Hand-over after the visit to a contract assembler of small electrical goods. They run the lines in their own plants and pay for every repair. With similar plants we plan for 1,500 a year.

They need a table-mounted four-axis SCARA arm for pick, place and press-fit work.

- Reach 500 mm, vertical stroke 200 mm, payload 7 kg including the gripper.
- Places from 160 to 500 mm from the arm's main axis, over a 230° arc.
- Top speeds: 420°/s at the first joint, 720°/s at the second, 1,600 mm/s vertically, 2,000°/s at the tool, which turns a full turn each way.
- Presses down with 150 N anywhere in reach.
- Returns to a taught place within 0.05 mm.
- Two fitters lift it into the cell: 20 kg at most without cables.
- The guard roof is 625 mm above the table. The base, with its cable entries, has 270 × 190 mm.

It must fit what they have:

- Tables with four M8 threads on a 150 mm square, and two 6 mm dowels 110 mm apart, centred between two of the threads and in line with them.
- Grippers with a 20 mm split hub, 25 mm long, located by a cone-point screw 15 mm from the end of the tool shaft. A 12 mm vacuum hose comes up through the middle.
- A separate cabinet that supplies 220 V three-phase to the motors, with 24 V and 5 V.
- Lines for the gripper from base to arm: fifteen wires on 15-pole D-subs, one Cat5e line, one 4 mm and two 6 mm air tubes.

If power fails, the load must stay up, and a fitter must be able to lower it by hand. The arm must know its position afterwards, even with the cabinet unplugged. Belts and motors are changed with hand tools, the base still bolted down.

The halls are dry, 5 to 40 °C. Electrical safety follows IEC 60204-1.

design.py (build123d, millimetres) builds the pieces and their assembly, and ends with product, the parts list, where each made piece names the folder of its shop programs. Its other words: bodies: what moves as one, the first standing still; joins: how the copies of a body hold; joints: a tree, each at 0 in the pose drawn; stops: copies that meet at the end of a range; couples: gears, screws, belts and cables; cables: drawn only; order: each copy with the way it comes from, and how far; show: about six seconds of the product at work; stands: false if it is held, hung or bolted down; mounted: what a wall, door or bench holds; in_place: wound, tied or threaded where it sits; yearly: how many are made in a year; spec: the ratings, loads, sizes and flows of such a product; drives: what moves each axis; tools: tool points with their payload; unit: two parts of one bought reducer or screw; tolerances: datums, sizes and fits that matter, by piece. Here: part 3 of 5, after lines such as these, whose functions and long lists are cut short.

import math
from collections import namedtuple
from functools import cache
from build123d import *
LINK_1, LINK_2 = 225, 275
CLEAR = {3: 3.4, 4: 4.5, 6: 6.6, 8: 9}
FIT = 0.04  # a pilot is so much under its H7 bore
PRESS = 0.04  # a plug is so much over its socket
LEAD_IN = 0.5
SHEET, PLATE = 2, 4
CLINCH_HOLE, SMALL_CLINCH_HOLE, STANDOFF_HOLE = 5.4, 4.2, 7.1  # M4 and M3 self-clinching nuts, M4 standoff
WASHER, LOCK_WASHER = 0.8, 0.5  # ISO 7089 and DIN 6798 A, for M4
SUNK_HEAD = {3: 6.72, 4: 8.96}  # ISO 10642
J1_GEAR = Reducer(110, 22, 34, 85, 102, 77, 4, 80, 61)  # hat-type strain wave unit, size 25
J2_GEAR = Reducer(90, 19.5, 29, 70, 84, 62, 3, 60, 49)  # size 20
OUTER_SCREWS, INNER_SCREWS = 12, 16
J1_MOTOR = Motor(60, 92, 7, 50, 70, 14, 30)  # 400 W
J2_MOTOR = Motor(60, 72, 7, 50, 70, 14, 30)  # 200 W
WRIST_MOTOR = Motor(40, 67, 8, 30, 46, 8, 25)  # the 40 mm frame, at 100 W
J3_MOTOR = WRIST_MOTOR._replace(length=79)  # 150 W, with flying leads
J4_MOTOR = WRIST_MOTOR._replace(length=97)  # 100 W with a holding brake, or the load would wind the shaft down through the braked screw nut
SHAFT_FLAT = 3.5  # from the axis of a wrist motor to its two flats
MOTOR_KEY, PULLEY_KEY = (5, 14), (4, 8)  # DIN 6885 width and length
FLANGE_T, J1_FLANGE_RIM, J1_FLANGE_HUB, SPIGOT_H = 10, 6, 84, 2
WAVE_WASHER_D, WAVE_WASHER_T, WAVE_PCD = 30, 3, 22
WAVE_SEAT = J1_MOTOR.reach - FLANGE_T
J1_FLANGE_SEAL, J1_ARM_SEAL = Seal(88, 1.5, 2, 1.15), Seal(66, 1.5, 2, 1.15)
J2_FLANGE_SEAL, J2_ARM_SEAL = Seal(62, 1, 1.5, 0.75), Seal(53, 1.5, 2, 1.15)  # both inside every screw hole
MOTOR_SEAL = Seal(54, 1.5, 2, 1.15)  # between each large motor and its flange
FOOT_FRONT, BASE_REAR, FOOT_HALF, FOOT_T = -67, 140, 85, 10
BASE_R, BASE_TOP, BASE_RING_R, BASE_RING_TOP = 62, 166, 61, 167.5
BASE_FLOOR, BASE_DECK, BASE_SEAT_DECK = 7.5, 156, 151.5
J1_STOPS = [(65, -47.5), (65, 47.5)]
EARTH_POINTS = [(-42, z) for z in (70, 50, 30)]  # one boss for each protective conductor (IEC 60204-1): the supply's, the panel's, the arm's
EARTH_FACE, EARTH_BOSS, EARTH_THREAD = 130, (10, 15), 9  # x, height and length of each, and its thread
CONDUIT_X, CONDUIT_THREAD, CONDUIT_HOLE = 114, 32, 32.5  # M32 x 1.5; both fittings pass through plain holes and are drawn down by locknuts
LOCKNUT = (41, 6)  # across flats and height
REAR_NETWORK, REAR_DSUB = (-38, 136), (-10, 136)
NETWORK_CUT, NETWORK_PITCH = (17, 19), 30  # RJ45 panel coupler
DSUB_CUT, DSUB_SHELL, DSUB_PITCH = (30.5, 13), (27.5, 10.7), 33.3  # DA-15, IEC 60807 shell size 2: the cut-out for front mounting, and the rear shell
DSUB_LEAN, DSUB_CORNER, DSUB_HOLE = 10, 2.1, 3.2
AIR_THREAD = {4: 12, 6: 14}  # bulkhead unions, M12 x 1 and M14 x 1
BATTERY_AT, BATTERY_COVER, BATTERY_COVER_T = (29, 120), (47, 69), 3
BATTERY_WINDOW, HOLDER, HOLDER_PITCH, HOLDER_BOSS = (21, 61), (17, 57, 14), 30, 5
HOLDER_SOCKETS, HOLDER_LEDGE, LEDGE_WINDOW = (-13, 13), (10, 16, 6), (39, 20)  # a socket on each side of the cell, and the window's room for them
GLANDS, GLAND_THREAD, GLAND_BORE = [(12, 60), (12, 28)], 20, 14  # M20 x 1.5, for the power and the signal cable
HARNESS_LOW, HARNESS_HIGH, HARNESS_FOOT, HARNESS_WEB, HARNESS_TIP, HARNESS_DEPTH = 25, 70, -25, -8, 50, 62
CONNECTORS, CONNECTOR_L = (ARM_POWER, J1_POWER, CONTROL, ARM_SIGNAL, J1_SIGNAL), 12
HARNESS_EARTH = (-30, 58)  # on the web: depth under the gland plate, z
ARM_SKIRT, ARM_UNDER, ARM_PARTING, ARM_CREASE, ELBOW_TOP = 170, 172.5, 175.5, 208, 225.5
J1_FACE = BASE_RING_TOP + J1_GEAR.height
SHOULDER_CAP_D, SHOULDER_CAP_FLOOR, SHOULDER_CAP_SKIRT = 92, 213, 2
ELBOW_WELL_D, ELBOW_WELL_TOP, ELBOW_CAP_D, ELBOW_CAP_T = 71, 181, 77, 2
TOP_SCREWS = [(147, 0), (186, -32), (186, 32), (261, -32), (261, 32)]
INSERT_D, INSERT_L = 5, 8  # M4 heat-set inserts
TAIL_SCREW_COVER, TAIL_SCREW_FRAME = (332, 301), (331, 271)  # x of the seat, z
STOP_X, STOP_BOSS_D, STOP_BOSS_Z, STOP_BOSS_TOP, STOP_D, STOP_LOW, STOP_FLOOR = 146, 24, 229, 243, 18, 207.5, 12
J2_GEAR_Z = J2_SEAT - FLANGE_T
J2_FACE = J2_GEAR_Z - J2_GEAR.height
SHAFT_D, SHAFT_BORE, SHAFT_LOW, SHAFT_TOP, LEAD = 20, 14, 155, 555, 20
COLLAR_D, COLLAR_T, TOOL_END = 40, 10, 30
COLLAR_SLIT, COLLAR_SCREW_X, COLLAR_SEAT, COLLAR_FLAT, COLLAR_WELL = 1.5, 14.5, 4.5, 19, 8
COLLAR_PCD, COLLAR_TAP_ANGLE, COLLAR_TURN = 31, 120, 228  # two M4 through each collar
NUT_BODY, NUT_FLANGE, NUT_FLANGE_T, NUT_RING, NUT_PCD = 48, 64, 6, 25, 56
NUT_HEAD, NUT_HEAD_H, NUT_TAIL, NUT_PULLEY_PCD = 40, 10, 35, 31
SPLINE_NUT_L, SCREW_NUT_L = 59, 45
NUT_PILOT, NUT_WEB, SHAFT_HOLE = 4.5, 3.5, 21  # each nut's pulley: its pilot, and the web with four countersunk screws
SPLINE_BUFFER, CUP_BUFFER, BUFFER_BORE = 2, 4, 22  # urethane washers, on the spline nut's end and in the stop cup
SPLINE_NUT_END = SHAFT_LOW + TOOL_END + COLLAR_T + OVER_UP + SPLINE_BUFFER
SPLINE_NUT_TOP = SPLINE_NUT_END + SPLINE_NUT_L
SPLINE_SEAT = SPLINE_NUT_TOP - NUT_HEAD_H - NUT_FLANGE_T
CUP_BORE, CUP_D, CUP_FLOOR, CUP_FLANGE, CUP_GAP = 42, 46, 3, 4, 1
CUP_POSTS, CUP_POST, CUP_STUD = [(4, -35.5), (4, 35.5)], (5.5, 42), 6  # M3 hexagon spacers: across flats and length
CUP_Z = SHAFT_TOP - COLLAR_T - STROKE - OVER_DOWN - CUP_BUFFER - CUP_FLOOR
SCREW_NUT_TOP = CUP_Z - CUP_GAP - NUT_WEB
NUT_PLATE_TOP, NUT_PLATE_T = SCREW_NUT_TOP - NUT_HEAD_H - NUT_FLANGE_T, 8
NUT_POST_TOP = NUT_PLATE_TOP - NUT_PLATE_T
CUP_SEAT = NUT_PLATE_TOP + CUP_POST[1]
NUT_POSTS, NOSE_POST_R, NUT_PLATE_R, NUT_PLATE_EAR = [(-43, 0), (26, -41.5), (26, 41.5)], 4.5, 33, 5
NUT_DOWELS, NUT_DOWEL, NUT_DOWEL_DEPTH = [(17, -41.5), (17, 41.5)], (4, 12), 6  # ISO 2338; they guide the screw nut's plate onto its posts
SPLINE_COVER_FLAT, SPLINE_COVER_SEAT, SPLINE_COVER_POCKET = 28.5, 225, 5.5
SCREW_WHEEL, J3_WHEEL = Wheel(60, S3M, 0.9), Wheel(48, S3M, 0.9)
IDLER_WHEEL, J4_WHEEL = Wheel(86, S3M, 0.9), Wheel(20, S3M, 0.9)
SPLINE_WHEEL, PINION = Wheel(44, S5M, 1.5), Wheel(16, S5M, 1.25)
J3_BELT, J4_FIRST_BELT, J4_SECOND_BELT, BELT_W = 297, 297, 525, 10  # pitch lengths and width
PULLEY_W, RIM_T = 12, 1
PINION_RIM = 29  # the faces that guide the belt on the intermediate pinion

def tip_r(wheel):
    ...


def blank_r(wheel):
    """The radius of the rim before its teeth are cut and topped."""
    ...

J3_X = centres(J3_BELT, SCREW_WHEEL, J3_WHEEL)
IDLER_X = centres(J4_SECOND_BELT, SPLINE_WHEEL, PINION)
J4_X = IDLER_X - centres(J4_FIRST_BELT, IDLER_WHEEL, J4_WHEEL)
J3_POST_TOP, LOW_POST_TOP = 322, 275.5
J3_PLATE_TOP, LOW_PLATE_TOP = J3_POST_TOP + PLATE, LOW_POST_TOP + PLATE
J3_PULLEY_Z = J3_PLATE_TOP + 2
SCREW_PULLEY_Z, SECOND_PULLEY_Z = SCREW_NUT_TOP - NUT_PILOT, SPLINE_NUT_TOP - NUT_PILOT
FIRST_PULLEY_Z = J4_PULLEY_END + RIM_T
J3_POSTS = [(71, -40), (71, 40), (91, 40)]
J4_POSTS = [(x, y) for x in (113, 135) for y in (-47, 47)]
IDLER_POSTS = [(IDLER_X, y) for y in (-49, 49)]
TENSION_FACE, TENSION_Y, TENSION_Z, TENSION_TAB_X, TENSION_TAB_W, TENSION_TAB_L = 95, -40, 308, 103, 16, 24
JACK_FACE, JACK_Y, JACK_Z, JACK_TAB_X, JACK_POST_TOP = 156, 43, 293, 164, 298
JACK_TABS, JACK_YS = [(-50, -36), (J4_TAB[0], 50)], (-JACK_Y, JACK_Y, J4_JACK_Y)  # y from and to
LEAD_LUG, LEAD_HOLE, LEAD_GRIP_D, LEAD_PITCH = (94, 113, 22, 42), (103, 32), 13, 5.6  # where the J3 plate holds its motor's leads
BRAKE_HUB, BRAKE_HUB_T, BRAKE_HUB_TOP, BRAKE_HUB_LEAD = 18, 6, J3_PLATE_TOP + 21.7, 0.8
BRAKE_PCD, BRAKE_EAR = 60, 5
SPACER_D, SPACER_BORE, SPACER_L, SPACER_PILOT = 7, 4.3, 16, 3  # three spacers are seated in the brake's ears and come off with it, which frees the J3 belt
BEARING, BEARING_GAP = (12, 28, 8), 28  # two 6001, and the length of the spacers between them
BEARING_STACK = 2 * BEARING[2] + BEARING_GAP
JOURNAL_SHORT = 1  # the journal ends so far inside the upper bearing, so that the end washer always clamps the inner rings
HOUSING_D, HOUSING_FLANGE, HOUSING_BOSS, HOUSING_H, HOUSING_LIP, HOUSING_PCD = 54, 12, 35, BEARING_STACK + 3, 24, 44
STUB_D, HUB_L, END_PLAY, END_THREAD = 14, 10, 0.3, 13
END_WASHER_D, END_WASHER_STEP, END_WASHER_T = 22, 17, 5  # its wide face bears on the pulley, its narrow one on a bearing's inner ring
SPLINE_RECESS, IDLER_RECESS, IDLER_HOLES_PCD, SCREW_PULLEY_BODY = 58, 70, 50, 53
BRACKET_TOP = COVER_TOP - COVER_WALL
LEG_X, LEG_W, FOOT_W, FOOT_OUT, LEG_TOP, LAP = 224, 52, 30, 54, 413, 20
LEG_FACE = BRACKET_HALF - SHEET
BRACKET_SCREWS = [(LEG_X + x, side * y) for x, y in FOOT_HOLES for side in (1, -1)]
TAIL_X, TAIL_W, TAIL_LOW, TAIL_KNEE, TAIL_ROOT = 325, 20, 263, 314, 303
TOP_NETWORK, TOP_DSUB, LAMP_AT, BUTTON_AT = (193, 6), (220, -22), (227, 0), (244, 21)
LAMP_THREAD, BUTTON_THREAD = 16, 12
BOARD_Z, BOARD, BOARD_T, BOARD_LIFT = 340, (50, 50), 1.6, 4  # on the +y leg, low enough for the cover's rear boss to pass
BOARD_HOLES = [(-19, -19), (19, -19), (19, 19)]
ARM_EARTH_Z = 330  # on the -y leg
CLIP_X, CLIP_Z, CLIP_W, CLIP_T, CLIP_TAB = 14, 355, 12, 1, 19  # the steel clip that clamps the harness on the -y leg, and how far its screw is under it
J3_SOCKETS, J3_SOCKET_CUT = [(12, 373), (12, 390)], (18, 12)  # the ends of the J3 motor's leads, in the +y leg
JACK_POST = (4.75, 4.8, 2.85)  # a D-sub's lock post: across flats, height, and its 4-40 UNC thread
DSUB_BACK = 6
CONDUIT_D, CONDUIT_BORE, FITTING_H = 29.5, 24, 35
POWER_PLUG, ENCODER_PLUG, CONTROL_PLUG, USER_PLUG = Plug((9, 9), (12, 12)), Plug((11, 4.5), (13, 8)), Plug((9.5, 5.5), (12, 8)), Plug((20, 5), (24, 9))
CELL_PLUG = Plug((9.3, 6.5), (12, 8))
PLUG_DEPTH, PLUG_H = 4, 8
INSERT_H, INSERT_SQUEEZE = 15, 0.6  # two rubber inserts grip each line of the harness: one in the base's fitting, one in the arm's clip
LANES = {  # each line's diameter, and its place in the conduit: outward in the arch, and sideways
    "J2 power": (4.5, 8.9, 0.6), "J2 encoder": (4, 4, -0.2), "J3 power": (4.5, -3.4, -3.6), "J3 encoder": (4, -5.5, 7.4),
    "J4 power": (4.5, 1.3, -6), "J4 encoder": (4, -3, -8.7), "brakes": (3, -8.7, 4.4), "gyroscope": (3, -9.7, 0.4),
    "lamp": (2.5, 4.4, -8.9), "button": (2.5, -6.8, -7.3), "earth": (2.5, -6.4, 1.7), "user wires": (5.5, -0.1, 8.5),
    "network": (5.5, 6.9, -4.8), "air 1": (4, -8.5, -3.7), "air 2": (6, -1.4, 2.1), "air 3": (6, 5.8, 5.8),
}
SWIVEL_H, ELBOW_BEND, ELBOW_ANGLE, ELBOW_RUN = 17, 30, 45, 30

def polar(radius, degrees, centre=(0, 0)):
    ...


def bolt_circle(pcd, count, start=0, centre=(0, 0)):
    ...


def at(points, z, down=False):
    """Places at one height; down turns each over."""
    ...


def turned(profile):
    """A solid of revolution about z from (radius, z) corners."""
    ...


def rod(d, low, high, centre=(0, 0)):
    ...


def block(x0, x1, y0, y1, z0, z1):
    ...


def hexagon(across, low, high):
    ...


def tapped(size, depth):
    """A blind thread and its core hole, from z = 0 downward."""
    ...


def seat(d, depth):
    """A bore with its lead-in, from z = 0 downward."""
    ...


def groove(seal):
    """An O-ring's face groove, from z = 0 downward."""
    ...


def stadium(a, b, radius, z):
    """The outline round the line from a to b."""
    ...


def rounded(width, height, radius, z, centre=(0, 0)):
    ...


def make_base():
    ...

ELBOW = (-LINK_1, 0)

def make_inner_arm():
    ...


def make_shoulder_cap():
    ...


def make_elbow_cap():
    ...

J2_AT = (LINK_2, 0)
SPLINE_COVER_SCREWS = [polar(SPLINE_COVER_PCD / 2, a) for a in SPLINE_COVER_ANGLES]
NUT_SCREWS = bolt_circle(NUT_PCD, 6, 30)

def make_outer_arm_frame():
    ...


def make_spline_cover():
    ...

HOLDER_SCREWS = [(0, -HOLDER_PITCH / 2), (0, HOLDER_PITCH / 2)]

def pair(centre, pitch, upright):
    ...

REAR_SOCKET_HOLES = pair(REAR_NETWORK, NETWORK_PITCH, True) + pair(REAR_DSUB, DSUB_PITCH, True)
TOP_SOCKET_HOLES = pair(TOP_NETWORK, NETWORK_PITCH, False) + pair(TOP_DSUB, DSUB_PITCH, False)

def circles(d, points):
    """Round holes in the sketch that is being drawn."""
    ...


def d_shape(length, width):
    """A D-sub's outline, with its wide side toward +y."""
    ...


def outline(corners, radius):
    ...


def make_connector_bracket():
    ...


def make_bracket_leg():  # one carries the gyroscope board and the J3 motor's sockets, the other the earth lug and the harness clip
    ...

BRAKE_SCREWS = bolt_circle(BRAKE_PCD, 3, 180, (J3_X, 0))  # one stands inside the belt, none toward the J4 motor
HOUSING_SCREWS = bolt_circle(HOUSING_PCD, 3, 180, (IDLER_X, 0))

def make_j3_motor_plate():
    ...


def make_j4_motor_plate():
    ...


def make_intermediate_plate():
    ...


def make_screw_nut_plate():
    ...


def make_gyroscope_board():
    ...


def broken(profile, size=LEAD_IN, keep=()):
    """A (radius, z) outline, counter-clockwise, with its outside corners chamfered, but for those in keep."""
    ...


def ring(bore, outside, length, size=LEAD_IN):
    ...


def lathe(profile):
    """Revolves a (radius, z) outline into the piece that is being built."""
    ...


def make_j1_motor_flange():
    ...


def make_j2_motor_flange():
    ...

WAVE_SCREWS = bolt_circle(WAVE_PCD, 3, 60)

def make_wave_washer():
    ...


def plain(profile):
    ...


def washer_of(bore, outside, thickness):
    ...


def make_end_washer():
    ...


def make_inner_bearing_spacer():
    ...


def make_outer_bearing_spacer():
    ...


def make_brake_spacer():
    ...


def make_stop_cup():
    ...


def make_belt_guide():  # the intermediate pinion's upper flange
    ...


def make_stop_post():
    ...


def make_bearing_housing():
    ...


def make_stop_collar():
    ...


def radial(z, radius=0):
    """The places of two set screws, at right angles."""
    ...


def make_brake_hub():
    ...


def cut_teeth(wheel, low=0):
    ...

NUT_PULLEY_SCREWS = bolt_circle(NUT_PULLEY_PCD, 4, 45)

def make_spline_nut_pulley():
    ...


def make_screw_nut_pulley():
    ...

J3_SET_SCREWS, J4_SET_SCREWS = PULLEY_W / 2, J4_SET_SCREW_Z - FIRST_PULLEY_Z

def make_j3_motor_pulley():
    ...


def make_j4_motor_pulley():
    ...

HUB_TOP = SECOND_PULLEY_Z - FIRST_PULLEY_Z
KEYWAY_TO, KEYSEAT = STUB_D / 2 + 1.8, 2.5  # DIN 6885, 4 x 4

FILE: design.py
IDLER_PULLEY_PROFILE = broken([(IDLER_RECESS / 2, 0), (blank_r(IDLER_WHEEL), 0), (blank_r(IDLER_WHEEL), PULLEY_W), (PINION_RIM / 2, PULLEY_W), (PINION_RIM / 2, HUB_TOP),
                               (STUB_D / 2, HUB_TOP), (STUB_D / 2, HUB_TOP - HUB_L), (IDLER_RECESS / 2, HUB_TOP - HUB_L)], 0.3, keep=(1, 2))
IDLER_HOLES = bolt_circle(IDLER_HOLES_PCD, 4, 45)  # for a puller, and to hold the pulley while its teeth are topped
JOURNAL_TOP = LOW_PLATE_TOP + BEARING_STACK - JOURNAL_SHORT - SECOND_PULLEY_Z
IDLER_SHAFT_PROFILE = broken([(0, END_PLAY - HUB_L), ((STUB_D - FIT / 2) / 2, END_PLAY - HUB_L), ((STUB_D - FIT / 2) / 2, 0), (blank_r(PINION), 0), (blank_r(PINION), PULLEY_W),
                              (BEARING[0] / 2, PULLEY_W), (BEARING[0] / 2, JOURNAL_TOP), (0, JOURNAL_TOP)], keep=(3, 4))


def make_intermediate_pulley():
    with BuildPart() as pulley:
        lathe(IDLER_PULLEY_PROFILE)
        cut_teeth(IDLER_WHEEL)
        add(block(0, KEYWAY_TO, -PULLEY_KEY[0] / 2, PULLEY_KEY[0] / 2, 0, HUB_TOP), mode=Mode.SUBTRACT)
        with Locations(*IDLER_HOLES):
            add(rod(CLEAR[4], 0, HUB_TOP), mode=Mode.SUBTRACT)
    return pulley.part


def keyseat(width, low, high, floor):
    """A round-ended seat for a key, open toward +x."""
    return Solid.extrude(Plane.YZ * Face(stadium((0, low + width / 2), (0, high - width / 2), width / 2, floor)), (width, 0, 0))


IDLER_KEY_Z = 0.5 - HUB_L + END_PLAY + 0.3


def make_intermediate_shaft():
    with BuildPart() as shaft:
        lathe(IDLER_SHAFT_PROFILE)
        cut_teeth(PINION)
        add(keyseat(PULLEY_KEY[0], IDLER_KEY_Z, IDLER_KEY_Z + PULLEY_KEY[1], STUB_D / 2 - KEYSEAT), mode=Mode.SUBTRACT)
        with Locations(*at([(0, 0)], JOURNAL_TOP), *at([(0, 0)], END_PLAY - HUB_L, down=True)):
            add(tapped(6, END_THREAD), mode=Mode.SUBTRACT)
    return shaft.part


# ================================================================ bought: fasteners
CAP_HEAD = {3: (5.5, 2.5), 4: (7, 3), 6: (10, 5), 8: (13, 6)}  # head and key
PAN_HEAD = {2.2: (4.2, 1.8), 3: (5.6, 2.4), 4: (8, 3.1)}


def shank(size, length):
    return [(0, -length), (0.38 * size, -length), (size / 2, 0.12 * size - length), (size / 2, 0)]


@cache
def make_cap_screw(size, length, head=None):
    (across, key), high = CAP_HEAD[size], head or size
    with BuildPart() as screw:
        lathe([*shank(size, length), (across / 2, 0), (across / 2, 0.9 * high), (0.45 * across, high), (0, high)])
        add(hexagon(key, 0.45 * high, high), mode=Mode.SUBTRACT)
    return screw.part


@cache
def make_pan_screw(size, length):
    across, high = PAN_HEAD[size]
    with BuildPart() as screw:
        lathe([*shank(size, length), (across / 2, 0), (across / 2, 0.45 * high), (0.43 * across, 0.8 * high), (0.3 * across, high), (0, high)])
        with Locations((0, 0, high)), PolarLocations(0, 2, angular_range=180):
            Box(size, size / 4, high, mode=Mode.SUBTRACT)
    return screw.part


@cache
def make_sunk_screw(size, length):
    with BuildPart() as screw:
        lathe([*shank(size, length)[:-1], (size / 2, (size - SUNK_HEAD[size]) / 2), (SUNK_HEAD[size] / 2, 0), (0, 0)])
        add(hexagon(size / 2 + 0.5, -0.44 * size, 0), mode=Mode.SUBTRACT)
    return screw.part


def make_set_screw(size, length):
    with BuildPart() as screw:
        lathe([*shank(size, length), (0, 0)])
        add(hexagon(size / 2, -2, 0), mode=Mode.SUBTRACT)
    return screw.part


@cache
def make_nut(size, across, high):
    with BuildPart() as nut:
        add(hexagon(across, 0, high))
        add(rod(size, 0, high), mode=Mode.SUBTRACT)
    return nut.part


def make_hexagon_post(across, length, inner, depth, stud, stud_length):
    """A hexagon post with a thread in its top and a stud under it."""
    with BuildPart() as spacer:
        lathe([*shank(stud, stud_length), (0, 0)])
        add(hexagon(across, 0, length))
        add(rod(inner, length - depth, length), mode=Mode.SUBTRACT)
    return spacer.part


def make_dowel(d, length):
    return plain(broken([(0, 0), (d / 2, 0), (d / 2, length), (0, length)], d / 10))


def make_clinch_nut(size):
    hole, body = {3: (SMALL_CLINCH_HOLE, 6.3), 4: (CLINCH_HOLE, 7.9)}[size]
    return plain([(size / 2, -0.9), (hole / 2, -0.9), (hole / 2, 0), (body / 2, 0), (body / 2, size / 2), (size / 2, size / 2)])


def make_key(width, length):
    with BuildPart() as key:
        add(keyseat(width, 0, length, 0))
    return key.part


def make_o_ring(seal):
    with BuildPart() as o_ring:
        Torus((seal.bore + seal.cord) / 2, seal.cord / 2)
    return o_ring.part


def make_belt(large, small, distance):
    """A timing belt's back, round the tips of two pulleys; its teeth are left out"""
    def track(extra):
        a, b = tip_r(large) + extra, tip_r(small) + extra
        turn = math.degrees(math.acos((a - b) / distance))
        p = [polar(a, turn), (-a, 0), polar(a, -turn), polar(b, -turn, (distance, 0)), (distance + b, 0), polar(b, turn, (distance, 0))]
        return Wire([Edge.make_three_point_arc(*p[:3]), Edge.make_line(p[2], p[3]), Edge.make_three_point_arc(*p[3:]), Edge.make_line(p[5], p[0])])
    with BuildPart() as belt:
        extrude(Face(track(large.form.back), [track(0)]), BELT_W, dir=(0, 0, 1))
    return belt.part


# ================================================================ bought: motors, reducers, brake, ball screw spline
RUN = 0.05  # the gap at a unit's own bearings
MOTOR_KEY_Z, MOTOR_KEYSEAT = J1_MOTOR.reach - 2 - MOTOR_KEY[1], J1_MOTOR.shaft / 2 - 3


def sockets(motor):
    """The kinds and the mouths of a motor's sockets; a plug's cable leaves along a mouth's x."""
    if motor is J3_MOTOR:
        return []
    if motor is J4_MOTOR:
        rows = ((POWER_PLUG, -22), (ENCODER_PLUG, 9 - motor.length), (CONTROL_PLUG, -62))
        return [(kind, Plane((0, motor.frame / 2 + 3, z), x_dir=(-1, 0, 0), z_dir=(0, 1, 0)).location) for kind, z in rows]
    return [(kind, Location((20, y, 15 - motor.length), (180, 0, 0))) for kind, y in ((POWER_PLUG, -12), (ENCODER_PLUG, 12))]


J3_OUTLETS, OUTLET = [(10, -42), (-2, 14 - J3_MOTOR.length)], (6, 8, 12)  # y and z of the caps on the J3 motor's rear from which its leads rise, and their size


def plug_nose(kind, grip=0):
    """Keyed by one cut corner; the plug is a little wider than its socket, which grips it."""
    x, y = (kind.nose[0] + grip) / 2, (kind.nose[1] + grip) / 2
    return Solid.extrude(Face(Wire.make_polygon([(-x, -y), (x, -y), (x, y - 2), (x - 2, y), (-x, y)])), (0, 0, -PLUG_DEPTH))


def make_plug(kind):
    with BuildPart() as plug:
        Box(*kind.body, PLUG_H, align=(Align.CENTER, Align.CENTER, Align.MIN))
        chamfer(plug.edges().group_by(Axis.Z)[-1], 1)
        add(plug_nose(kind, PRESS))
    return plug.part


def rotor_profile(motor, gap):
    shaft, core, low = motor.shaft / 2 + gap, motor.frame / 4 + 6 * gap, 30 - motor.length
    return [(0, low - 8 - gap), (shaft, low - 8 - gap), (shaft, low - gap), (core, low - gap), (core, gap - 12), (shaft, gap - 12), (shaft, motor.reach), (0, motor.reach)]


@cache
def make_motor(motor):
    half, large = motor.frame / 2, motor.frame > WRIST_MOTOR.frame
    with BuildPart() as case:
        with BuildSketch():
            RectangleRounded(motor.frame, motor.frame, 6 if large else 2)
        extrude(amount=-motor.length)
        for angle in (45, 135, 225, 315):  # room for the screws and the key
            extrude(Face(stadium(polar(motor.pcd / 2, angle), polar(motor.pcd, angle), 4.5, -motor.ear)), motor.length, dir=(0, 0, -1), mode=Mode.SUBTRACT)
        with Locations(*bolt_circle(motor.pcd, 4 if large else 2, 45)):
            add(rod(CLEAR[4], -motor.ear, 0), mode=Mode.SUBTRACT)
        add(rod(motor.pilot - FIT, 0, 2.5))
        if large:  # the shoulder beside the encoder
            add(block(11, half, -half, half, -motor.length, 18 - motor.length), mode=Mode.SUBTRACT)
        for kind, mouth in sockets(motor):
            with Locations(mouth):
                add(block(-7, 7, -7, 7, -4, 0))
                add(plug_nose(kind), mode=Mode.SUBTRACT)
        if motor is J3_MOTOR:
            with Locations(*[(half + OUTLET[0] / 2, y, z) for y, z in J3_OUTLETS]):
                Box(*OUTLET)
        add(turned(rotor_profile(motor, RUN)), mode=Mode.SUBTRACT)
    return case.part


@cache
def make_rotor(motor):
    with BuildPart() as rotor:
        lathe(rotor_profile(motor, 0))
        if motor.frame == WRIST_MOTOR.frame:
            with PolarLocations(0, 2, angular_range=180):
                add(block(SHAFT_FLAT, motor.shaft, -motor.shaft, motor.shaft, 5, motor.reach), mode=Mode.SUBTRACT)
        else:
            add(keyseat(MOTOR_KEY[0], MOTOR_KEY_Z, MOTOR_KEY_Z + MOTOR_KEY[1], MOTOR_KEYSEAT), mode=Mode.SUBTRACT)
            add(rod(4, motor.reach - 11, motor.reach), mode=Mode.SUBTRACT)
    return rotor.part


def race(gear, gap):
    """The track of a reducer's crossed rollers."""
    r, z = gear.inner / 2 + gap, gear.ring / 2 + 2
    return [(r, z - 3), (r + 3, z), (r, z + 3)]


def make_flexspline(gear):
    """The hat-shaped flexspline with the outer ring of its crossed roller bearing."""
    cup, bore = gear.cam / 2 + RUN, gear.inner / 2 + RUN
    with BuildPart() as flexspline:
        lathe([(gear.spigot / 2, 0), (gear.outer / 2, 0), (gear.outer / 2, gear.ring), (bore, gear.ring), *race(gear, RUN)[::-1], (bore, 4), (cup + 0.6, 4),
               (cup + 0.6, gear.height - 2), (cup, gear.height - 2), (cup, 3), (gear.spigot / 2, 3)])
        with Locations(*bolt_circle(gear.outer_pcd, OUTER_SCREWS)):
            add(rod(CLEAR[gear.screw], 0, gear.ring), mode=Mode.SUBTRACT)
    return flexspline.part


def make_circular_spline(gear, seal=None):
    """The circular spline with the bearing's inner ring. Where its face looks up, the O-ring's groove is in it."""
    bore, outside = gear.cam / 2 + 0.6 + 2 * RUN, (gear.inner - FIT) / 2
    with BuildPart() as spline:
        lathe([(bore + 2, 5), (outside, 5), *race(gear, -FIT / 2), (outside, gear.height - LEAD_IN), (outside - LEAD_IN, gear.height), (bore, gear.height),
               (bore, gear.height - 13), (bore + 2, gear.height - 13)])
        with Locations(*bolt_circle(gear.inner_pcd, INNER_SCREWS)):
            add(rod(gear.screw, gear.height - 11, gear.height), mode=Mode.SUBTRACT)
        if seal:
            with Locations((0, 0, gear.height)):
                add(groove(seal), mode=Mode.SUBTRACT)
    return spline.part


def make_wave_generator(gear):
    bore, recess, cam = J1_MOTOR.shaft / 2, WAVE_WASHER_D / 2 + 0.5, gear.height - 13
    with BuildPart() as generator:
        lathe([(bore, 4), (17, 4), (17, cam), (gear.cam / 2, cam), (gear.cam / 2, gear.height - 3), (recess, gear.height - 3), (recess, WAVE_SEAT), (bore, WAVE_SEAT)])
        add(block(0, bore + 2.3, -MOTOR_KEY[0] / 2, MOTOR_KEY[0] / 2, 0, WAVE_SEAT), mode=Mode.SUBTRACT)
        with Locations(*WAVE_SCREWS):
            add(rod(3, WAVE_SEAT - 9, WAVE_SEAT), mode=Mode.SUBTRACT)
    return generator.part


BRAKE_SOCKET = Location((0, 19.5, 18), (0, 0, 160))


def make_brake():
    with BuildPart() as brake:
        lathe([(13.5, 0), (26, 0), (26, 18), (13.5, 18), (13.5, 5 + RUN), (22.5, 5 + RUN), (22.5, 2 - RUN), (13.5, 2 - RUN)])
        for angle in (0, 120, 240):
            extrude(Face(stadium(polar(27.5, angle), polar(BRAKE_PCD / 2, angle), 5, 0)), BRAKE_EAR, dir=(0, 0, 1))
        with Locations(*bolt_circle(BRAKE_PCD, 3)):
            add(rod(CLEAR[4], 0, BRAKE_EAR), mode=Mode.SUBTRACT)
            with Locations(Rotation(180, 0, 0)):
                add(seat(SPACER_D, SPACER_PILOT), mode=Mode.SUBTRACT)
        with Locations(BRAKE_SOCKET):
            add(plug_nose(CONTROL_PLUG), mode=Mode.SUBTRACT)
    return brake.part


def make_brake_disc():
    with BuildPart() as disc:
        with BuildSketch(Plane.XY.offset(2)):
            Circle(22)
            Rectangle(BRAKE_HUB + 0.1, BRAKE_HUB + 0.1, mode=Mode.SUBTRACT)
        extrude(amount=3)
        chamfer(disc.faces().sort_by(Axis.Z)[0].inner_wires()[0].edges(), LEAD_IN)
    return disc.part


def nut_race(gap):
    """The two ball tracks of a rotary nut, from its pulley face downward."""
    r = (NUT_HEAD - FIT) / 2 + gap
    return [(r + dr, -NUT_HEAD_H - z - dz) for z in (17, 4) for dr, dz in ((0, 4), (1.5, 2), (0, 0))]


def make_rotary_nut(length):
    head, step = (NUT_HEAD - FIT) / 2, -NUT_HEAD_H - NUT_RING
    with BuildPart() as nut:
        lathe([(SHAFT_D / 2 + RUN, -length), (NUT_TAIL / 2, -length), (NUT_TAIL / 2, step), (head, step), *nut_race(0), (head, -LEAD_IN), (head - LEAD_IN, 0), (SHAFT_D / 2 + RUN, 0)])
        with Locations(*NUT_PULLEY_SCREWS):
            add(rod(4, -10, 0), mode=Mode.SUBTRACT)
    return nut.part


def make_nut_ring():
    bore, body, seat_z, low = (NUT_HEAD - FIT) / 2 + RUN, (NUT_BODY - FIT) / 2, -NUT_HEAD_H - NUT_FLANGE_T, -NUT_HEAD_H - NUT_RING
    with BuildPart() as outer:
        lathe([(bore, low), (body, low), (body, seat_z), (NUT_FLANGE / 2, seat_z), (NUT_FLANGE / 2, -NUT_HEAD_H), (bore, -NUT_HEAD_H), *nut_race(RUN)[::-1]])
        with Locations(*NUT_SCREWS):
            add(rod(CLEAR[4], seat_z, -NUT_HEAD_H), mode=Mode.SUBTRACT)
    return outer.part


def make_shaft():
    """The ball screw spline's hollow shaft, with the tool end's flat and its 90 degree seat; its ball grooves are left out"""
    flat = SHAFT_D / 2 - 1
    with BuildPart() as shaft:
        lathe(ring(SHAFT_BORE, SHAFT_D, SHAFT_TOP - SHAFT_LOW))
        add(block(-SHAFT_D, SHAFT_D, flat, SHAFT_D, 10, 20), mode=Mode.SUBTRACT)
        with Locations(Location((0, flat, 15), (-90, 0, 0))):
            add(turned([(0, 0), (1.5, 0), (0, -1.5)]), mode=Mode.SUBTRACT)
    return shaft.part


# ================================================================ bought: fittings; z = 0 is the panel's outer face
def conduit_nut():
    """A conduit fitting's ribbed nut and locking ring; its mouth is at z = 0."""
    with BuildPart() as nut:
        lathe([(0, -27), (24.5, -27), (24.5, -24.5), (21, -24.5), (21, -19.5), (24.5, -19.5), (24.5, -17.5), (22, -17.5), (21.5, -2), (19.5, 0), (0, 0)])
        rib = turned([(20, -17.5), (23.5, -17.5), (23, -3), (22, -2), (20, -2)]) & block(0, 25, -3, 3, -18, 0)
        with PolarLocations(0, 12):
            add(rib)
    return nut.part


FITTING_THREAD, SWIVEL_THREAD = BASE_TOP - BASE_DECK + LOCKNUT[1] + 1, 12

def make_conduit_fitting():
    with BuildPart() as fitting:
        add(rod(CONDUIT_THREAD, -FITTING_THREAD, 0))
        add(hexagon(42, 0, FITTING_H - 27))
        with Locations((0, 0, FITTING_H)):
            add(conduit_nut())
        add([rod(CONDUIT_BORE, -20, FITTING_H), rod(CONDUIT_D + 0.5, FITTING_H - 18, FITTING_H)], mode=Mode.SUBTRACT)
    return fitting.part


def make_harness_insert():  # its slits, by which the lines are laid in, are left out
    with BuildPart() as insert:
        with BuildSketch():
            Circle((CONDUIT_BORE + INSERT_SQUEEZE) / 2)
            for d, out, y in LANES.values():
                circles(d, [(out, y)])
        extrude(amount=INSERT_H)
    return insert.part


def make_lead_grip():
    """A split grommet that grips the J3 motor's two leads in its plate."""
    with BuildPart() as grip:
        add([rod(LEAD_GRIP_D + INSERT_SQUEEZE, -1, PLATE), rod(LEAD_GRIP_D + 3, PLATE, PLATE + 2)])
        for side, name in ((1, "J3 power"), (-1, "J3 encoder")):
            add(rod(LANES[name][0], -1, PLATE + 2, (0, side * LEAD_PITCH / 2)), mode=Mode.SUBTRACT)
    return grip.part


CLIP_LIFT = CONDUIT_BORE / 2 + CLIP_T


def make_harness_clip():
    """A P-clip, drawn shut on its insert: its tabs lie on z = 0 with the screw at the origin, and the harness runs through it along x."""
    with BuildPart() as clip:
        with BuildSketch(Plane.YZ):
            with Locations((-CLIP_TAB, CLIP_LIFT)):
                Circle(CLIP_LIFT)
            with Locations((-CLIP_TAB, 0)):
                Rectangle(CLIP_TAB + 5, 2 * CLIP_T, align=Align.MIN)
            circles(CONDUIT_BORE, [(-CLIP_TAB, CLIP_LIFT)])
        extrude(amount=CLIP_W / 2, both=True)
        add(rod(CLEAR[4], 0, 2 * CLIP_T), mode=Mode.SUBTRACT)
    return clip.part


def swivel_neck(gap):
    return [(0, 6 - gap), (19 + gap, 6 - gap), (19 + gap, 11 + gap), (17.5 + gap, 11 + gap), (17.5 + gap, SWIVEL_H), (0, SWIVEL_H)]


def make_swivel_base():
    with BuildPart() as base:
        add([rod(CONDUIT_THREAD, -SWIVEL_THREAD, 0), hexagon(42, 0, 5), rod(49, 5, SWIVEL_H)])
        add([rod(CONDUIT_BORE, -SWIVEL_THREAD, SWIVEL_H), turned(swivel_neck(0.1))], mode=Mode.SUBTRACT)
        add(turned([(25, 12.5), (23.7, 13.5), (25, 14.5)]), mode=Mode.SUBTRACT)  # the seam of its retaining ring
    return base.part


ELBOW_KNEE = Location((ELBOW_BEND, 0, SWIVEL_H)) * Rot(0, ELBOW_ANGLE, 0) * Pos(-ELBOW_BEND, 0, 0)
ELBOW_MOUTH = ELBOW_KNEE * Pos(0, 0, ELBOW_RUN)


def make_swivel_elbow():
    bend = lambda d: Solid.revolve(Face(Wire.make_circle(d / 2, Plane.XY.offset(SWIVEL_H))), ELBOW_ANGLE, Axis((ELBOW_BEND, 0, SWIVEL_H), (0, 1, 0)))
    with BuildPart() as elbow:
        lathe(swivel_neck(0))
        add(bend(35))
        extrude(Face(rounded(17, 36, 3, SWIVEL_H + 4, (-9.2, 0))), 14, dir=(0, 0, 1))  # spanner flats
        with Locations(ELBOW_MOUTH):
            add([rod(35, -ELBOW_RUN, -20), conduit_nut()])
            add([rod(CONDUIT_BORE, -ELBOW_RUN, 0), rod(CONDUIT_D + 0.5, -18, 0)], mode=Mode.SUBTRACT)
        add([rod(CONDUIT_BORE, 0, SWIVEL_H), bend(CONDUIT_BORE)], mode=Mode.SUBTRACT)
    return elbow.part


def make_gland():
    with BuildPart() as gland:
        lathe([(0, -9), (GLAND_THREAD / 2, -9), (GLAND_THREAD / 2, 0), (11, 0), (11, 22), (9.5, 25), (8, 26.5), (0, 26.5)])
        add([hexagon(25, 0, 4.5), hexagon(25, 11, 22)])
        add(rod(GLAND_BORE, -9, 27), mode=Mode.SUBTRACT)
    return gland.part


def make_air_union(tube):
    thread = AIR_THREAD[tube] / 2
    with BuildPart() as union:
        lathe([(0, -14), (thread - 2, -14), (thread - 2, -11), (thread, -11), (thread, 7.5), (thread - 3, 7.5), (thread - 3, 9.5), (thread - 2, 9.5), (thread - 2, 11), (0, 11)])
        add(hexagon(2 * thread + 3, -SHEET - 7, -SHEET))
        add(rod(tube + 0.1, -14, 11), mode=Mode.SUBTRACT)
    return union.part


def make_network_socket():
    with BuildPart() as socket:
        with BuildSketch():
            RectangleRounded(24, 23, 2)
            SlotCenterToCenter(NETWORK_PITCH, 7)
            circles(CLEAR[3], pair((0, 0), NETWORK_PITCH, False))
        extrude(amount=1.5)
        add(block(-NETWORK_CUT[1] / 2 + 0.5, NETWORK_CUT[1] / 2 - 0.5, -NETWORK_CUT[0] / 2 + 0.5, NETWORK_CUT[0] / 2 - 0.5, -26, 3))
        add([block(-4, 3, -6, 6, -10, 3), block(3, 6, -3, 3, -10, 3)], mode=Mode.SUBTRACT)
    return socket.part


DSUB_MOUTH, PANEL_MOUTH = Location((0, 0, -DSUB_BACK), (0, 180, 0)), Location((0, 0, -18), (0, 180, 0))  # the sockets behind a D-sub, and behind lamp and button


def make_dsub_socket():
    with BuildPart() as socket:
        with BuildSketch():
            RectangleRounded(39.2, 12.5, 1)
            circles(DSUB_HOLE, pair((0, 0), DSUB_PITCH, False))
        extrude(amount=1)
        extrude(outline([(-11.3, -4), (11.3, -4), (12.7, 4), (-12.7, 4)], 2), 4.5, dir=(0, 0, 1))
        extrude(d_shape(*DSUB_SHELL), DSUB_BACK, dir=(0, 0, -1))
        with Locations(DSUB_MOUTH):
            add(plug_nose(USER_PLUG), mode=Mode.SUBTRACT)
        with Locations(*[(2.74 * (k / 2 - 3.5), 1.42 if k % 2 == 0 else -1.42) for k in range(15)]):
            add(rod(1.1, 1.5, 4.5), mode=Mode.SUBTRACT)
    return socket.part


def make_lamp():
    with BuildPart() as lamp:
        add([rod(LAMP_THREAD, -18, 0), rod(19, 0, 21)])
        fillet(lamp.edges().sort_by(Axis.Z)[-1], 9)
        with Locations(PANEL_MOUTH):
            add(plug_nose(CONTROL_PLUG), mode=Mode.SUBTRACT)
    return lamp.part


def make_button():
    with BuildPart() as button:
        lathe([(0, -18), (BUTTON_THREAD / 2, -18), (BUTTON_THREAD / 2, 0), (7.5, 0), (7.5, 1.5), (4.5, 1.5), (4.5, 2.5), (0, 2.5)])
        with Locations(PANEL_MOUTH):
            add(plug_nose(CONTROL_PLUG), mode=Mode.SUBTRACT)
    return button.part


def snap_in(cut, flange, length):
    """A receptacle that snaps into this cut-out in a sheet; z = 0 is its flange's face."""
    x, y = cut[0] / 2 - 0.1, cut[1] / 2 - 0.1
    with BuildPart() as receptacle:
        add([block(-x - 1.5, x + 1.5, -y - 2, y + 2, -flange, 0), block(-x, x, -y, y, 0, length)])
        with BuildSketch(Plane.XZ):
            Polygon((x, SHEET + 0.05), (x + 0.6, SHEET + 0.05), (x, SHEET + 4), align=None)
            mirror(about=Plane.YZ)
        extrude(amount=2, both=True)
        for side in (-1, 1):  # frees the two latches
            add(block(side * (x - 1.5) - 0.5, side * (x - 1.5) + 0.5, -y, y, 0.5, length), mode=Mode.SUBTRACT)
    return receptacle.part


def make_harness_connector(connector):
    """A receptacle with the controller cable's plug in it."""
    return snap_in(connector.cut, CONNECTOR_L, CONNECTOR_L)


J3_SOCKET_L = 8
J3_MOUTH = Location((0, 0, J3_SOCKET_L))


def make_j3_socket(kind):
    with BuildPart() as socket:
        add(snap_in(J3_SOCKET_CUT, J3_SOCKET_L, J3_SOCKET_L))
        with Locations(J3_MOUTH):
            add(plug_nose(kind), mode=Mode.SUBTRACT)
    return socket.part


CELL_D, CELL_L = 14.3, 50.3
CELL_MOUTHS = [Location((x, 0, HOLDER_LEDGE[2]), (0, 0, -90)) for x in HOLDER_SOCKETS]


def make_cell_holder():
    width, length, depth = HOLDER
    with BuildPart() as holder:
        add(block(-width / 2, width / 2, -length / 2, length / 2, 0, depth))
        with Locations(Location((0, 0, 4.5 + CELL_D / 2), (90, 0, 0))):
            Cylinder(CELL_D / 2, CELL_L, mode=Mode.SUBTRACT)
        with Locations(*HOLDER_SCREWS):
            add([rod(2.4, 0, 1.5), rod(5, 1.5, depth)], mode=Mode.SUBTRACT)
        with Locations(*[(x, 0) for x in HOLDER_SOCKETS]):
            Box(*HOLDER_LEDGE, align=(Align.CENTER, Align.CENTER, Align.MIN))
        with Locations(*CELL_MOUTHS):
            add(plug_nose(CELL_PLUG), mode=Mode.SUBTRACT)
    return holder.part


def make_earth_lug():
    with BuildPart() as lug:
        with BuildSketch():
            Circle(4)
            with Locations((6, 0)):
                Rectangle(12, 4)
            circles(4.3, [(0, 0)])
        extrude(amount=WASHER)
        add(block(7, 14, -2, 2, 0, 4))
    return lug.part


# ================================================================ places
ARM = Location((-LINK_1 - LINK_2, 0, 0))  # the outer arm's pieces
REAR = Plane.YZ.offset(BASE_REAR).location  # the base's rear face: x is the product's y, y its z
REAR_FACE = REAR * Pos(0, 0, SHEET)
TOP_FACE = ARM * Pos(0, 0, BRACKET_TOP)
TAIL = ARM * Plane.YZ.location
J1_UNIT = Location((0, 0, BASE_RING_TOP))
J2_UNIT = Location((-LINK_1, 0, J2_GEAR_Z), (180, 0, 180))
J1_DRIVE, J2_DRIVE = J1_UNIT * Pos(0, 0, -FLANGE_T), J2_UNIT * Pos(0, 0, -FLANGE_T)
J3_DRIVE = ARM * Pos(J3_X, 0, J3_POST_TOP)
J4_DRIVE = ARM * Location((J4_X, 0, LOW_PLATE_TOP), (180, 0, -90))
J4_PULLEY = ARM * Location((J4_X, 0, FIRST_PULLEY_Z))
J3_PULLEY = ARM * Pos(J3_X, 0, J3_PULLEY_Z)
BRAKE_AT = ARM * Location((J3_X, 0, J3_PLATE_TOP + SPACER_L), (0, 0, 180))
HUB_AT = ARM * Pos(J3_X, 0, BRAKE_HUB_TOP - BRAKE_HUB_T)
IDLER = ARM * Pos(IDLER_X, 0, SECOND_PULLEY_Z)
SHAFT = ARM * Rot(0, 0, COLLAR_TURN)
COLLARS = [SHAFT * Pos(0, 0, SHAFT_LOW + TOOL_END), SHAFT * Location((0, 0, SHAFT_TOP - COLLAR_T), (0, 0, 180))]
SWIVEL = TOP_FACE * Pos(*J2_AT)
BATTERY = REAR_FACE * Pos(*BATTERY_AT)
HOLDER_AT = BATTERY * Location((0, 0, -HOLDER_BOSS), (0, 180, 0))
BOARD_LEG = ARM * Plane((LEG_X, LEG_FACE, BOARD_Z), x_dir=(-1, 0, 0), z_dir=(0, 1, 0)).location
BOSS_EARTHS = [Plane.YZ.offset(EARTH_FACE).location * Pos(*point) for point in EARTH_POINTS]
PANEL_EARTH = REAR_FACE * Plane((HARNESS_WEB, HARNESS_EARTH[1], HARNESS_EARTH[0]), x_dir=(0, 0, -1), z_dir=(-1, 0, 0)).location
LEG_EARTH = ARM * Plane((LEG_X, SHEET - LEG_FACE, ARM_EARTH_Z), x_dir=(-1, 0, 0), z_dir=(0, 1, 0)).location
CLIP = ARM * Plane((LEG_X + CLIP_X, SHEET - LEG_FACE, CLIP_Z - CLIP_TAB), x_dir=(1, 0, 0), z_dir=(0, 1, 0)).location
CLIP_Y = SHEET + CLIP_LIFT - LEG_FACE
CLIP_INSERT = ARM * Plane((LEG_X + CLIP_X + INSERT_H / 2, CLIP_Y, CLIP_Z), x_dir=(0, 0, 1), z_dir=(-1, 0, 0)).location
J3_POWER_AT, J3_ENCODER_AT = [ARM * Plane((LEG_X - x, LEG_FACE, z), x_dir=(-1, 0, 0), z_dir=(0, -1, 0)).location for x, z in J3_SOCKETS]
DSUBS = [REAR_FACE * Pos(*REAR_DSUB) * Rot(0, 0, 90), TOP_FACE * Pos(*TOP_DSUB)]
JACKS = [(TENSION_Y, TENSION_Z, TENSION_FACE, TENSION_TAB_X), *[(y, JACK_Z, JACK_FACE, JACK_TAB_X) for y in JACK_YS]]  # y, z, x of the tip and of the tab
J1_MOUTHS, J2_MOUTHS, J4_MOUTHS = [[drive * mouth for _, mouth in sockets(motor)] for drive, motor in ((J1_DRIVE, J1_MOTOR), (J2_DRIVE, J2_MOTOR), (J4_DRIVE, J4_MOTOR))]
POWER_PLUGS = [J1_MOUTHS[0], J2_MOUTHS[0], J3_POWER_AT * J3_MOUTH, J4_MOUTHS[0]]
ENCODER_PLUGS = [J1_MOUTHS[1], J2_MOUTHS[1], J3_ENCODER_AT * J3_MOUTH, J4_MOUTHS[1]]
CONTROL_PLUGS = [BRAKE_AT * BRAKE_SOCKET, J4_MOUTHS[2], *[TOP_FACE * Pos(*p) * PANEL_MOUTH for p in (LAMP_AT, BUTTON_AT)]]
USER_PLUGS = [p * DSUB_MOUTH for p in DSUBS]
CELL_PLUGS = [HOLDER_AT * mouth for mouth in CELL_MOUTHS]
DOWN = Rot(180, 0, 0)


def seal_z(seal):
    """An O-ring's middle over the face that its groove is cut in."""
    return seal.cord / 2 - seal.depth


if __name__ == "__main__":
    clinch_nut, washer, lock_washer = make_clinch_nut(4), washer_of(4.3, 9, WASHER), washer_of(4.3, 8, LOCK_WASHER)
    wave_washer, end_washer, set_screw = make_wave_washer(), make_end_washer(), make_set_screw(4, 5)
    motor_key, collar, nut_ring = make_key(*MOTOR_KEY), make_stop_collar(), make_nut_ring()
    power_plug, encoder_plug, control_plug, user_plug, cell_plug = map(make_plug, (POWER_PLUG, ENCODER_PLUG, CONTROL_PLUG, USER_PLUG, CELL_PLUG))
    spacer, dowel = make_brake_spacer(), make_dowel(*NUT_DOWEL)
    cup_post, jack_post = make_hexagon_post(*CUP_POST, 3, 10, 3, CUP_STUD), make_hexagon_post(*JACK_POST, 4, 3, 6)
    inner_ring, outer_ring = plain(ring(BEARING[0], 17.1, BEARING[2], 0.3)), plain(ring(17.3, BEARING[1], BEARING[2], 0.3))
    air_4, air_6, network, dsub = make_air_union(4), make_air_union(6), make_network_socket(), make_dsub_socket()
    gland, lug, leg, harness_insert = make_gland(), make_earth_lug(), make_bracket_leg(), make_harness_insert()
    insert, standoff = plain([(2, -INSERT_L), (INSERT_D / 2, -INSERT_L), (INSERT_D / 2, 0), (2, 0)]), washer_of(4, STANDOFF_HOLE, SHEET + BOARD_LIFT)
    panels = ((REAR_FACE, REAR_SOCKET_HOLES), (TOP_FACE, TOP_SOCKET_HOLES))
    behind_glands = lambda connector: REAR_FACE * Pos(*connector.at, -HARNESS_DEPTH) * make_harness_connector(connector)
    assembly = Compound(children=[
        Location() * make_base(),  # Base-1
        *[p * make_cap_screw(8, 10, 5) for p in at(J1_STOPS, BASE_TOP)],  # J1 stop screw
        J1_UNIT * make_j1_motor_flange(),  # J1 motor flange-1
        J1_DRIVE * make_motor(J1_MOTOR),  # J1 motor-1
        J1_DRIVE * make_rotor(J1_MOTOR),  # J1 rotor-1
        *[drive * p * make_cap_screw(4, 14) for drive in (J1_DRIVE, J2_DRIVE) for p in at(bolt_circle(J1_MOTOR.pcd, 4, 45), -J1_MOTOR.ear, down=True)],  # Motor screw
        *[drive * Pos(0, 0, -seal_z(MOTOR_SEAL)) * make_o_ring(MOTOR_SEAL) for drive in (J1_DRIVE, J2_DRIVE)],  # Motor O-ring
        *[drive * Pos(MOTOR_KEYSEAT, 0, MOTOR_KEY_Z) * motor_key for drive in (J1_DRIVE, J2_DRIVE)],  # Motor key
        J1_UNIT * Pos(0, 0, seal_z(J1_FLANGE_SEAL)) * make_o_ring(J1_FLANGE_SEAL),  # J1 flange O-ring-1
        J1_UNIT * make_flexspline(J1_GEAR),  # J1 flexspline-1
        J1_UNIT * make_circular_spline(J1_GEAR, J1_ARM_SEAL),  # J1 circular spline-1
        J1_UNIT * make_wave_generator(J1_GEAR),  # J1 wave generator-1
        *[J1_UNIT * p * make_cap_screw(4, 35) for p in at(bolt_circle(J1_GEAR.outer_pcd, OUTER_SCREWS), J1_GEAR.ring)],  # J1 reducer screw
        *[unit * Pos(0, 0, WAVE_SEAT) * wave_washer for unit in (J1_UNIT, J2_UNIT)],  # Wave generator washer
        *[unit * Pos(0, 0, WAVE_SEAT + WAVE_WASHER_T) * make_cap_screw(4, 12) for unit in (J1_UNIT, J2_UNIT)],  # Motor shaft screw
        *[unit * p * make_cap_screw(3, 10) for unit in (J1_UNIT, J2_UNIT) for p in at(WAVE_SCREWS, WAVE_SEAT + WAVE_WASHER_T)],  # Wave generator screw
        Location((0, 0, J1_FACE + seal_z(J1_ARM_SEAL))) * make_o_ring(J1_ARM_SEAL),  # J1 arm O-ring-1
        Location() * make_inner_arm(),  # Inner arm-1
        *[p * make_cap_screw(4, 20) for p in at(bolt_circle(J1_GEAR.inner_pcd, INNER_SCREWS), SHOULDER_CAP_FLOOR)],  # Shoulder screw
        Location() * make_shoulder_cap(),  # Shoulder cap-1
        Location((*ELBOW, J2_FACE + seal_z(J2_ARM_SEAL))) * make_o_ring(J2_ARM_SEAL),  # J2 arm O-ring-1
        *[p * make_cap_screw(3, 16) for p in at(bolt_circle(J2_GEAR.inner_pcd, INNER_SCREWS, 0, ELBOW), ELBOW_WELL_TOP, down=True)],  # Elbow screw
        Location((*ELBOW, ARM_UNDER)) * make_elbow_cap(),  # Elbow cap-1
        Location((*ELBOW, ARM_UNDER)) * DOWN * make_sunk_screw(3, 8),  # Elbow cap screw-1
        J2_UNIT * make_j2_motor_flange(),  # J2 motor flange-1
        J2_DRIVE * make_motor(J2_MOTOR),  # J2 motor-1
        J2_DRIVE * make_rotor(J2_MOTOR),  # J2 rotor-1
        J2_UNIT * Pos(0, 0, seal_z(J2_FLANGE_SEAL)) * make_o_ring(J2_FLANGE_SEAL),  # J2 flange O-ring-1
        J2_UNIT * make_flexspline(J2_GEAR),  # J2 flexspline-1
        J2_UNIT * make_circular_spline(J2_GEAR),  # J2 circular spline-1
        J2_UNIT * make_wave_generator(J2_GEAR),  # J2 wave generator-1
        *[J2_UNIT * p * make_cap_screw(3, 35) for p in at(bolt_circle(J2_GEAR.outer_pcd, OUTER_SCREWS), J2_GEAR.ring)],  # J2 reducer screw
        ARM * make_outer_arm_frame(),  # Outer arm frame-1
        ARM * Pos(STOP_X, 0, STOP_LOW) * make_stop_post(),  # Stop post-1
        ARM * Pos(STOP_X, 0, STOP_BOSS_Z - STOP_FLOOR) * DOWN * make_cap_screw(8, 25),  # Stop post screw-1
        ARM * Pos(0, 0, SPLINE_NUT_TOP) * nut_ring,  # Spline nut ring-1
        ARM * Pos(0, 0, SPLINE_NUT_TOP) * make_rotary_nut(SPLINE_NUT_L),  # Spline nut-1
        *[ARM * p * make_cap_screw(4, 16) for p in at(NUT_SCREWS, SPLINE_SEAT + NUT_FLANGE_T)],  # Spline ring screw
        ARM * Pos(0, 0, SECOND_PULLEY_Z) * make_spline_nut_pulley(),  # Spline nut pulley-1
        *[ARM * p * make_sunk_screw(4, 12) for p in at(NUT_PULLEY_SCREWS, SPLINE_NUT_TOP + NUT_WEB)],  # Spline pulley screw
        ARM * Pos(0, 0, SPLINE_NUT_END - SPLINE_BUFFER) * washer_of(BUFFER_BORE, NUT_TAIL, SPLINE_BUFFER),  # Spline nut buffer-1
        ARM * Pos(0, 0, LOW_POST_TOP) * make_intermediate_plate(),  # Intermediate plate-1
        ARM * Location((IDLER_X, 0, LOW_PLATE_TOP), (0, 0, 180)) * make_bearing_housing(),  # Bearing housing-1
        *[ARM * p * make_cap_screw(4, 16) for p in at(HOUSING_SCREWS, LOW_PLATE_TOP + HOUSING_FLANGE)],  # Housing screw
        *[ARM * Pos(IDLER_X, 0, LOW_PLATE_TOP + k * (BEARING[2] + BEARING_GAP)) * inner_ring for k in (0, 1)],  # Bearing inner ring
        *[ARM * Pos(IDLER_X, 0, LOW_PLATE_TOP + k * (BEARING[2] + BEARING_GAP)) * outer_ring for k in (0, 1)],  # Bearing outer ring
        ARM * Pos(IDLER_X, 0, LOW_PLATE_TOP + BEARING[2]) * make_inner_bearing_spacer(),  # Inner bearing spacer-1
        ARM * Pos(IDLER_X, 0, LOW_PLATE_TOP + BEARING[2]) * make_outer_bearing_spacer(),  # Outer bearing spacer-1
        IDLER * make_intermediate_shaft(),  # Intermediate shaft-1
        IDLER * Pos(0, 0, PULLEY_W) * make_belt_guide(),  # Belt guide-1
        IDLER * Pos(STUB_D / 2 - KEYSEAT, 0, IDLER_KEY_Z) * make_key(*PULLEY_KEY),  # Pulley key-1
        IDLER * Pos(0, 0, -HUB_TOP) * make_intermediate_pulley(),  # Intermediate pulley-1
        *[IDLER * Pos(0, 0, z) * DOWN * end_washer for z in (JOURNAL_TOP + JOURNAL_SHORT + END_WASHER_T, -HUB_L)],  # End washer
        *[IDLER * end * Pos(0, 0, END_WASHER_T) * make_cap_screw(6, 16) for end in (Pos(0, 0, JOURNAL_TOP + JOURNAL_SHORT), Pos(0, 0, -HUB_L) * DOWN)],  # End screw
        ARM * Pos(0, 0, SECOND_PULLEY_Z + 1) * make_belt(SPLINE_WHEEL, PINION, IDLER_X),  # J4 second belt-1
        ARM * Location((IDLER_X, 0, FIRST_PULLEY_Z + 1), (0, 0, 180)) * make_belt(IDLER_WHEEL, J4_WHEEL, IDLER_X - J4_X),  # J4 first belt-1
        ARM * Pos(0, 0, LOW_POST_TOP) * make_j4_motor_plate(),  # J4 motor plate-1
        J3_DRIVE * make_motor(J3_MOTOR),  # J3 motor-1
        J3_DRIVE * make_rotor(J3_MOTOR),  # J3 rotor-1
        J4_DRIVE * make_motor(J4_MOTOR),  # J4 motor-1
        J4_DRIVE * make_rotor(J4_MOTOR),  # J4 rotor-1
        *[drive * p * make_cap_screw(4, 12) for drive in (J3_DRIVE, J4_DRIVE) for p in at(bolt_circle(WRIST_MOTOR.pcd, 2, 45), -WRIST_MOTOR.ear, down=True)],  # Wrist motor screw
        J4_PULLEY * make_j4_motor_pulley(),  # J4 motor pulley-1
        ARM * Pos(0, 0, J3_POST_TOP) * make_j3_motor_plate(),  # J3 motor plate-1
        J3_PULLEY * make_j3_motor_pulley(),  # J3 motor pulley-1
        ARM * Pos(*LEAD_HOLE, J3_POST_TOP) * make_lead_grip(),  # Lead grip-1
        HUB_AT * make_brake_hub(),  # Brake hub-1
        *[wheel * p * set_screw for wheel, z in ((J4_PULLEY, J4_SET_SCREWS), (J3_PULLEY, J3_SET_SCREWS), (HUB_AT, BRAKE_HUB_T / 2)) for p in radial(z, SHAFT_FLAT + 5)],  # Set screw
        *[ARM * p * spacer for p in at(BRAKE_SCREWS, J3_PLATE_TOP)],  # Brake spacer
        BRAKE_AT * make_brake(),  # Brake-1
        BRAKE_AT * make_brake_disc(),  # Brake disc-1
        *[BRAKE_AT * p * make_cap_screw(4, 25) for p in at(bolt_circle(BRAKE_PCD, 3), BRAKE_EAR)],  # Brake screw
        *[ARM * p * washer for p in at(IDLER_POSTS + J4_POSTS, LOW_PLATE_TOP) + at(J3_POSTS, J3_PLATE_TOP)],  # Plate washer
        *[ARM * p * make_cap_screw(4, 16) for p in at(IDLER_POSTS + J4_POSTS, LOW_PLATE_TOP + WASHER) + at(J3_POSTS, J3_PLATE_TOP + WASHER)],  # Plate screw
        *[TAIL * Pos(y, z, tip + 16) * make_cap_screw(4, 16) for y, z, tip, _ in JACKS],  # Tension screw
        *[TAIL * Pos(y, z, tab + PLATE) * make_nut(4, 7, 2) for y, z, _, tab in JACKS],  # Tension nut
        ARM * Pos(0, 0, J3_PULLEY_Z + 1) * make_belt(SCREW_WHEEL, J3_WHEEL, J3_X),  # J3 belt-1
        ARM * Pos(0, 0, NUT_POST_TOP) * make_screw_nut_plate(),  # Screw nut plate-1
        *[ARM * p * make_cap_screw(4, 16) for p in at(NUT_POSTS, NUT_PLATE_TOP)],  # Nut plate screw
        *[ARM * p * dowel for p in at(NUT_DOWELS, NUT_POST_TOP - NUT_DOWEL_DEPTH)],  # Nut plate dowel
        ARM * Pos(0, 0, SCREW_NUT_TOP) * nut_ring,  # Screw nut ring-1
        ARM * Pos(0, 0, SCREW_NUT_TOP) * make_rotary_nut(SCREW_NUT_L),  # Screw nut-1
        *[ARM * p * make_cap_screw(4, 12) for p in at(NUT_SCREWS, NUT_PLATE_TOP + NUT_FLANGE_T)],  # Screw ring screw
        ARM * Pos(0, 0, SCREW_PULLEY_Z) * make_screw_nut_pulley(),  # Screw nut pulley-1
        *[ARM * p * make_sunk_screw(4, 12) for p in at(NUT_PULLEY_SCREWS, SCREW_NUT_TOP + NUT_WEB)],  # Screw pulley screw
        *[ARM * p * cup_post for p in at(CUP_POSTS, NUT_PLATE_TOP)],  # Stop cup post
        ARM * Pos(0, 0, CUP_Z) * make_stop_cup(),  # Stop cup-1
        *[ARM * p * make_sunk_screw(3, 10) for p in at(CUP_POSTS, CUP_SEAT + CUP_FLANGE)],  # Stop cup screw
        ARM * Pos(0, 0, CUP_Z + CUP_FLOOR) * washer_of(BUFFER_BORE, COLLAR_D, CUP_BUFFER),  # Stop cup buffer-1
        SHAFT * Pos(0, 0, SHAFT_LOW) * make_shaft(),  # Shaft-1
        *[p * collar for p in COLLARS],  # Stop collar
        *[p * Location((COLLAR_SCREW_X, COLLAR_SEAT, COLLAR_T / 2), (-90, 0, 0)) * make_cap_screw(4, 12) for p in COLLARS],  # Collar screw
        ARM * make_spline_cover(),  # Spline cover-1
        *[ARM * p * make_pan_screw(3, 10) for p in at(SPLINE_COVER_SCREWS, SPLINE_COVER_SEAT, down=True)],  # Spline cover screw
        ARM * make_connector_bracket(),  # Connector bracket-1
        *[ARM * Location((LEG_X, 0, 0), (0, 0, turn)) * leg for turn in (0, 180)],  # Bracket leg
        *[ARM * p * make_cap_screw(4, 10) for p in at(BRACKET_SCREWS, LOW_POST_TOP + SHEET)],  # Bracket screw

        *[TOP_FACE * p * clinch_nut for p in at(TOP_SCREWS, -SHEET, down=True)],  # Top clinch nut
        *[TAIL * Pos(0, z, TAIL_X - SHEET) * DOWN * clinch_nut for _, z in (TAIL_SCREW_COVER, TAIL_SCREW_FRAME)],  # Tail clinch nut
        *[TAIL * Pos(0, z, x) * make_pan_screw(4, 12) for x, z in (TAIL_SCREW_COVER, TAIL_SCREW_FRAME)],  # Tail screw
        *[BOARD_LEG * p * standoff for p in at(BOARD_HOLES, -SHEET)],  # Board standoff
        BOARD_LEG * Pos(0, 0, BOARD_LIFT) * make_gyroscope_board(),  # Gyroscope board-1
        *[BOARD_LEG * p * make_pan_screw(4, 10) for p in at(BOARD_HOLES, BOARD_LIFT + BOARD_T)],  # Board screw
        *[p * Pos(0, 0, -SHEET) * DOWN * clinch_nut for p in (PANEL_EARTH, LEG_EARTH)],  # Earth clinch nut
        *[p * lug for p in (PANEL_EARTH, LEG_EARTH, *BOSS_EARTHS)],  # Earth lug
        *[p * Pos(0, 0, WASHER) * lock_washer for p in (PANEL_EARTH, LEG_EARTH, *BOSS_EARTHS)],  # Earth lock washer
        *[p * Pos(0, 0, WASHER + LOCK_WASHER) * make_pan_screw(4, 8) for p in BOSS_EARTHS],  # Base earth screw
        *[p * Pos(0, 0, WASHER + LOCK_WASHER) * make_pan_screw(4, 6) for p in (PANEL_EARTH, LEG_EARTH)],  # Earth screw
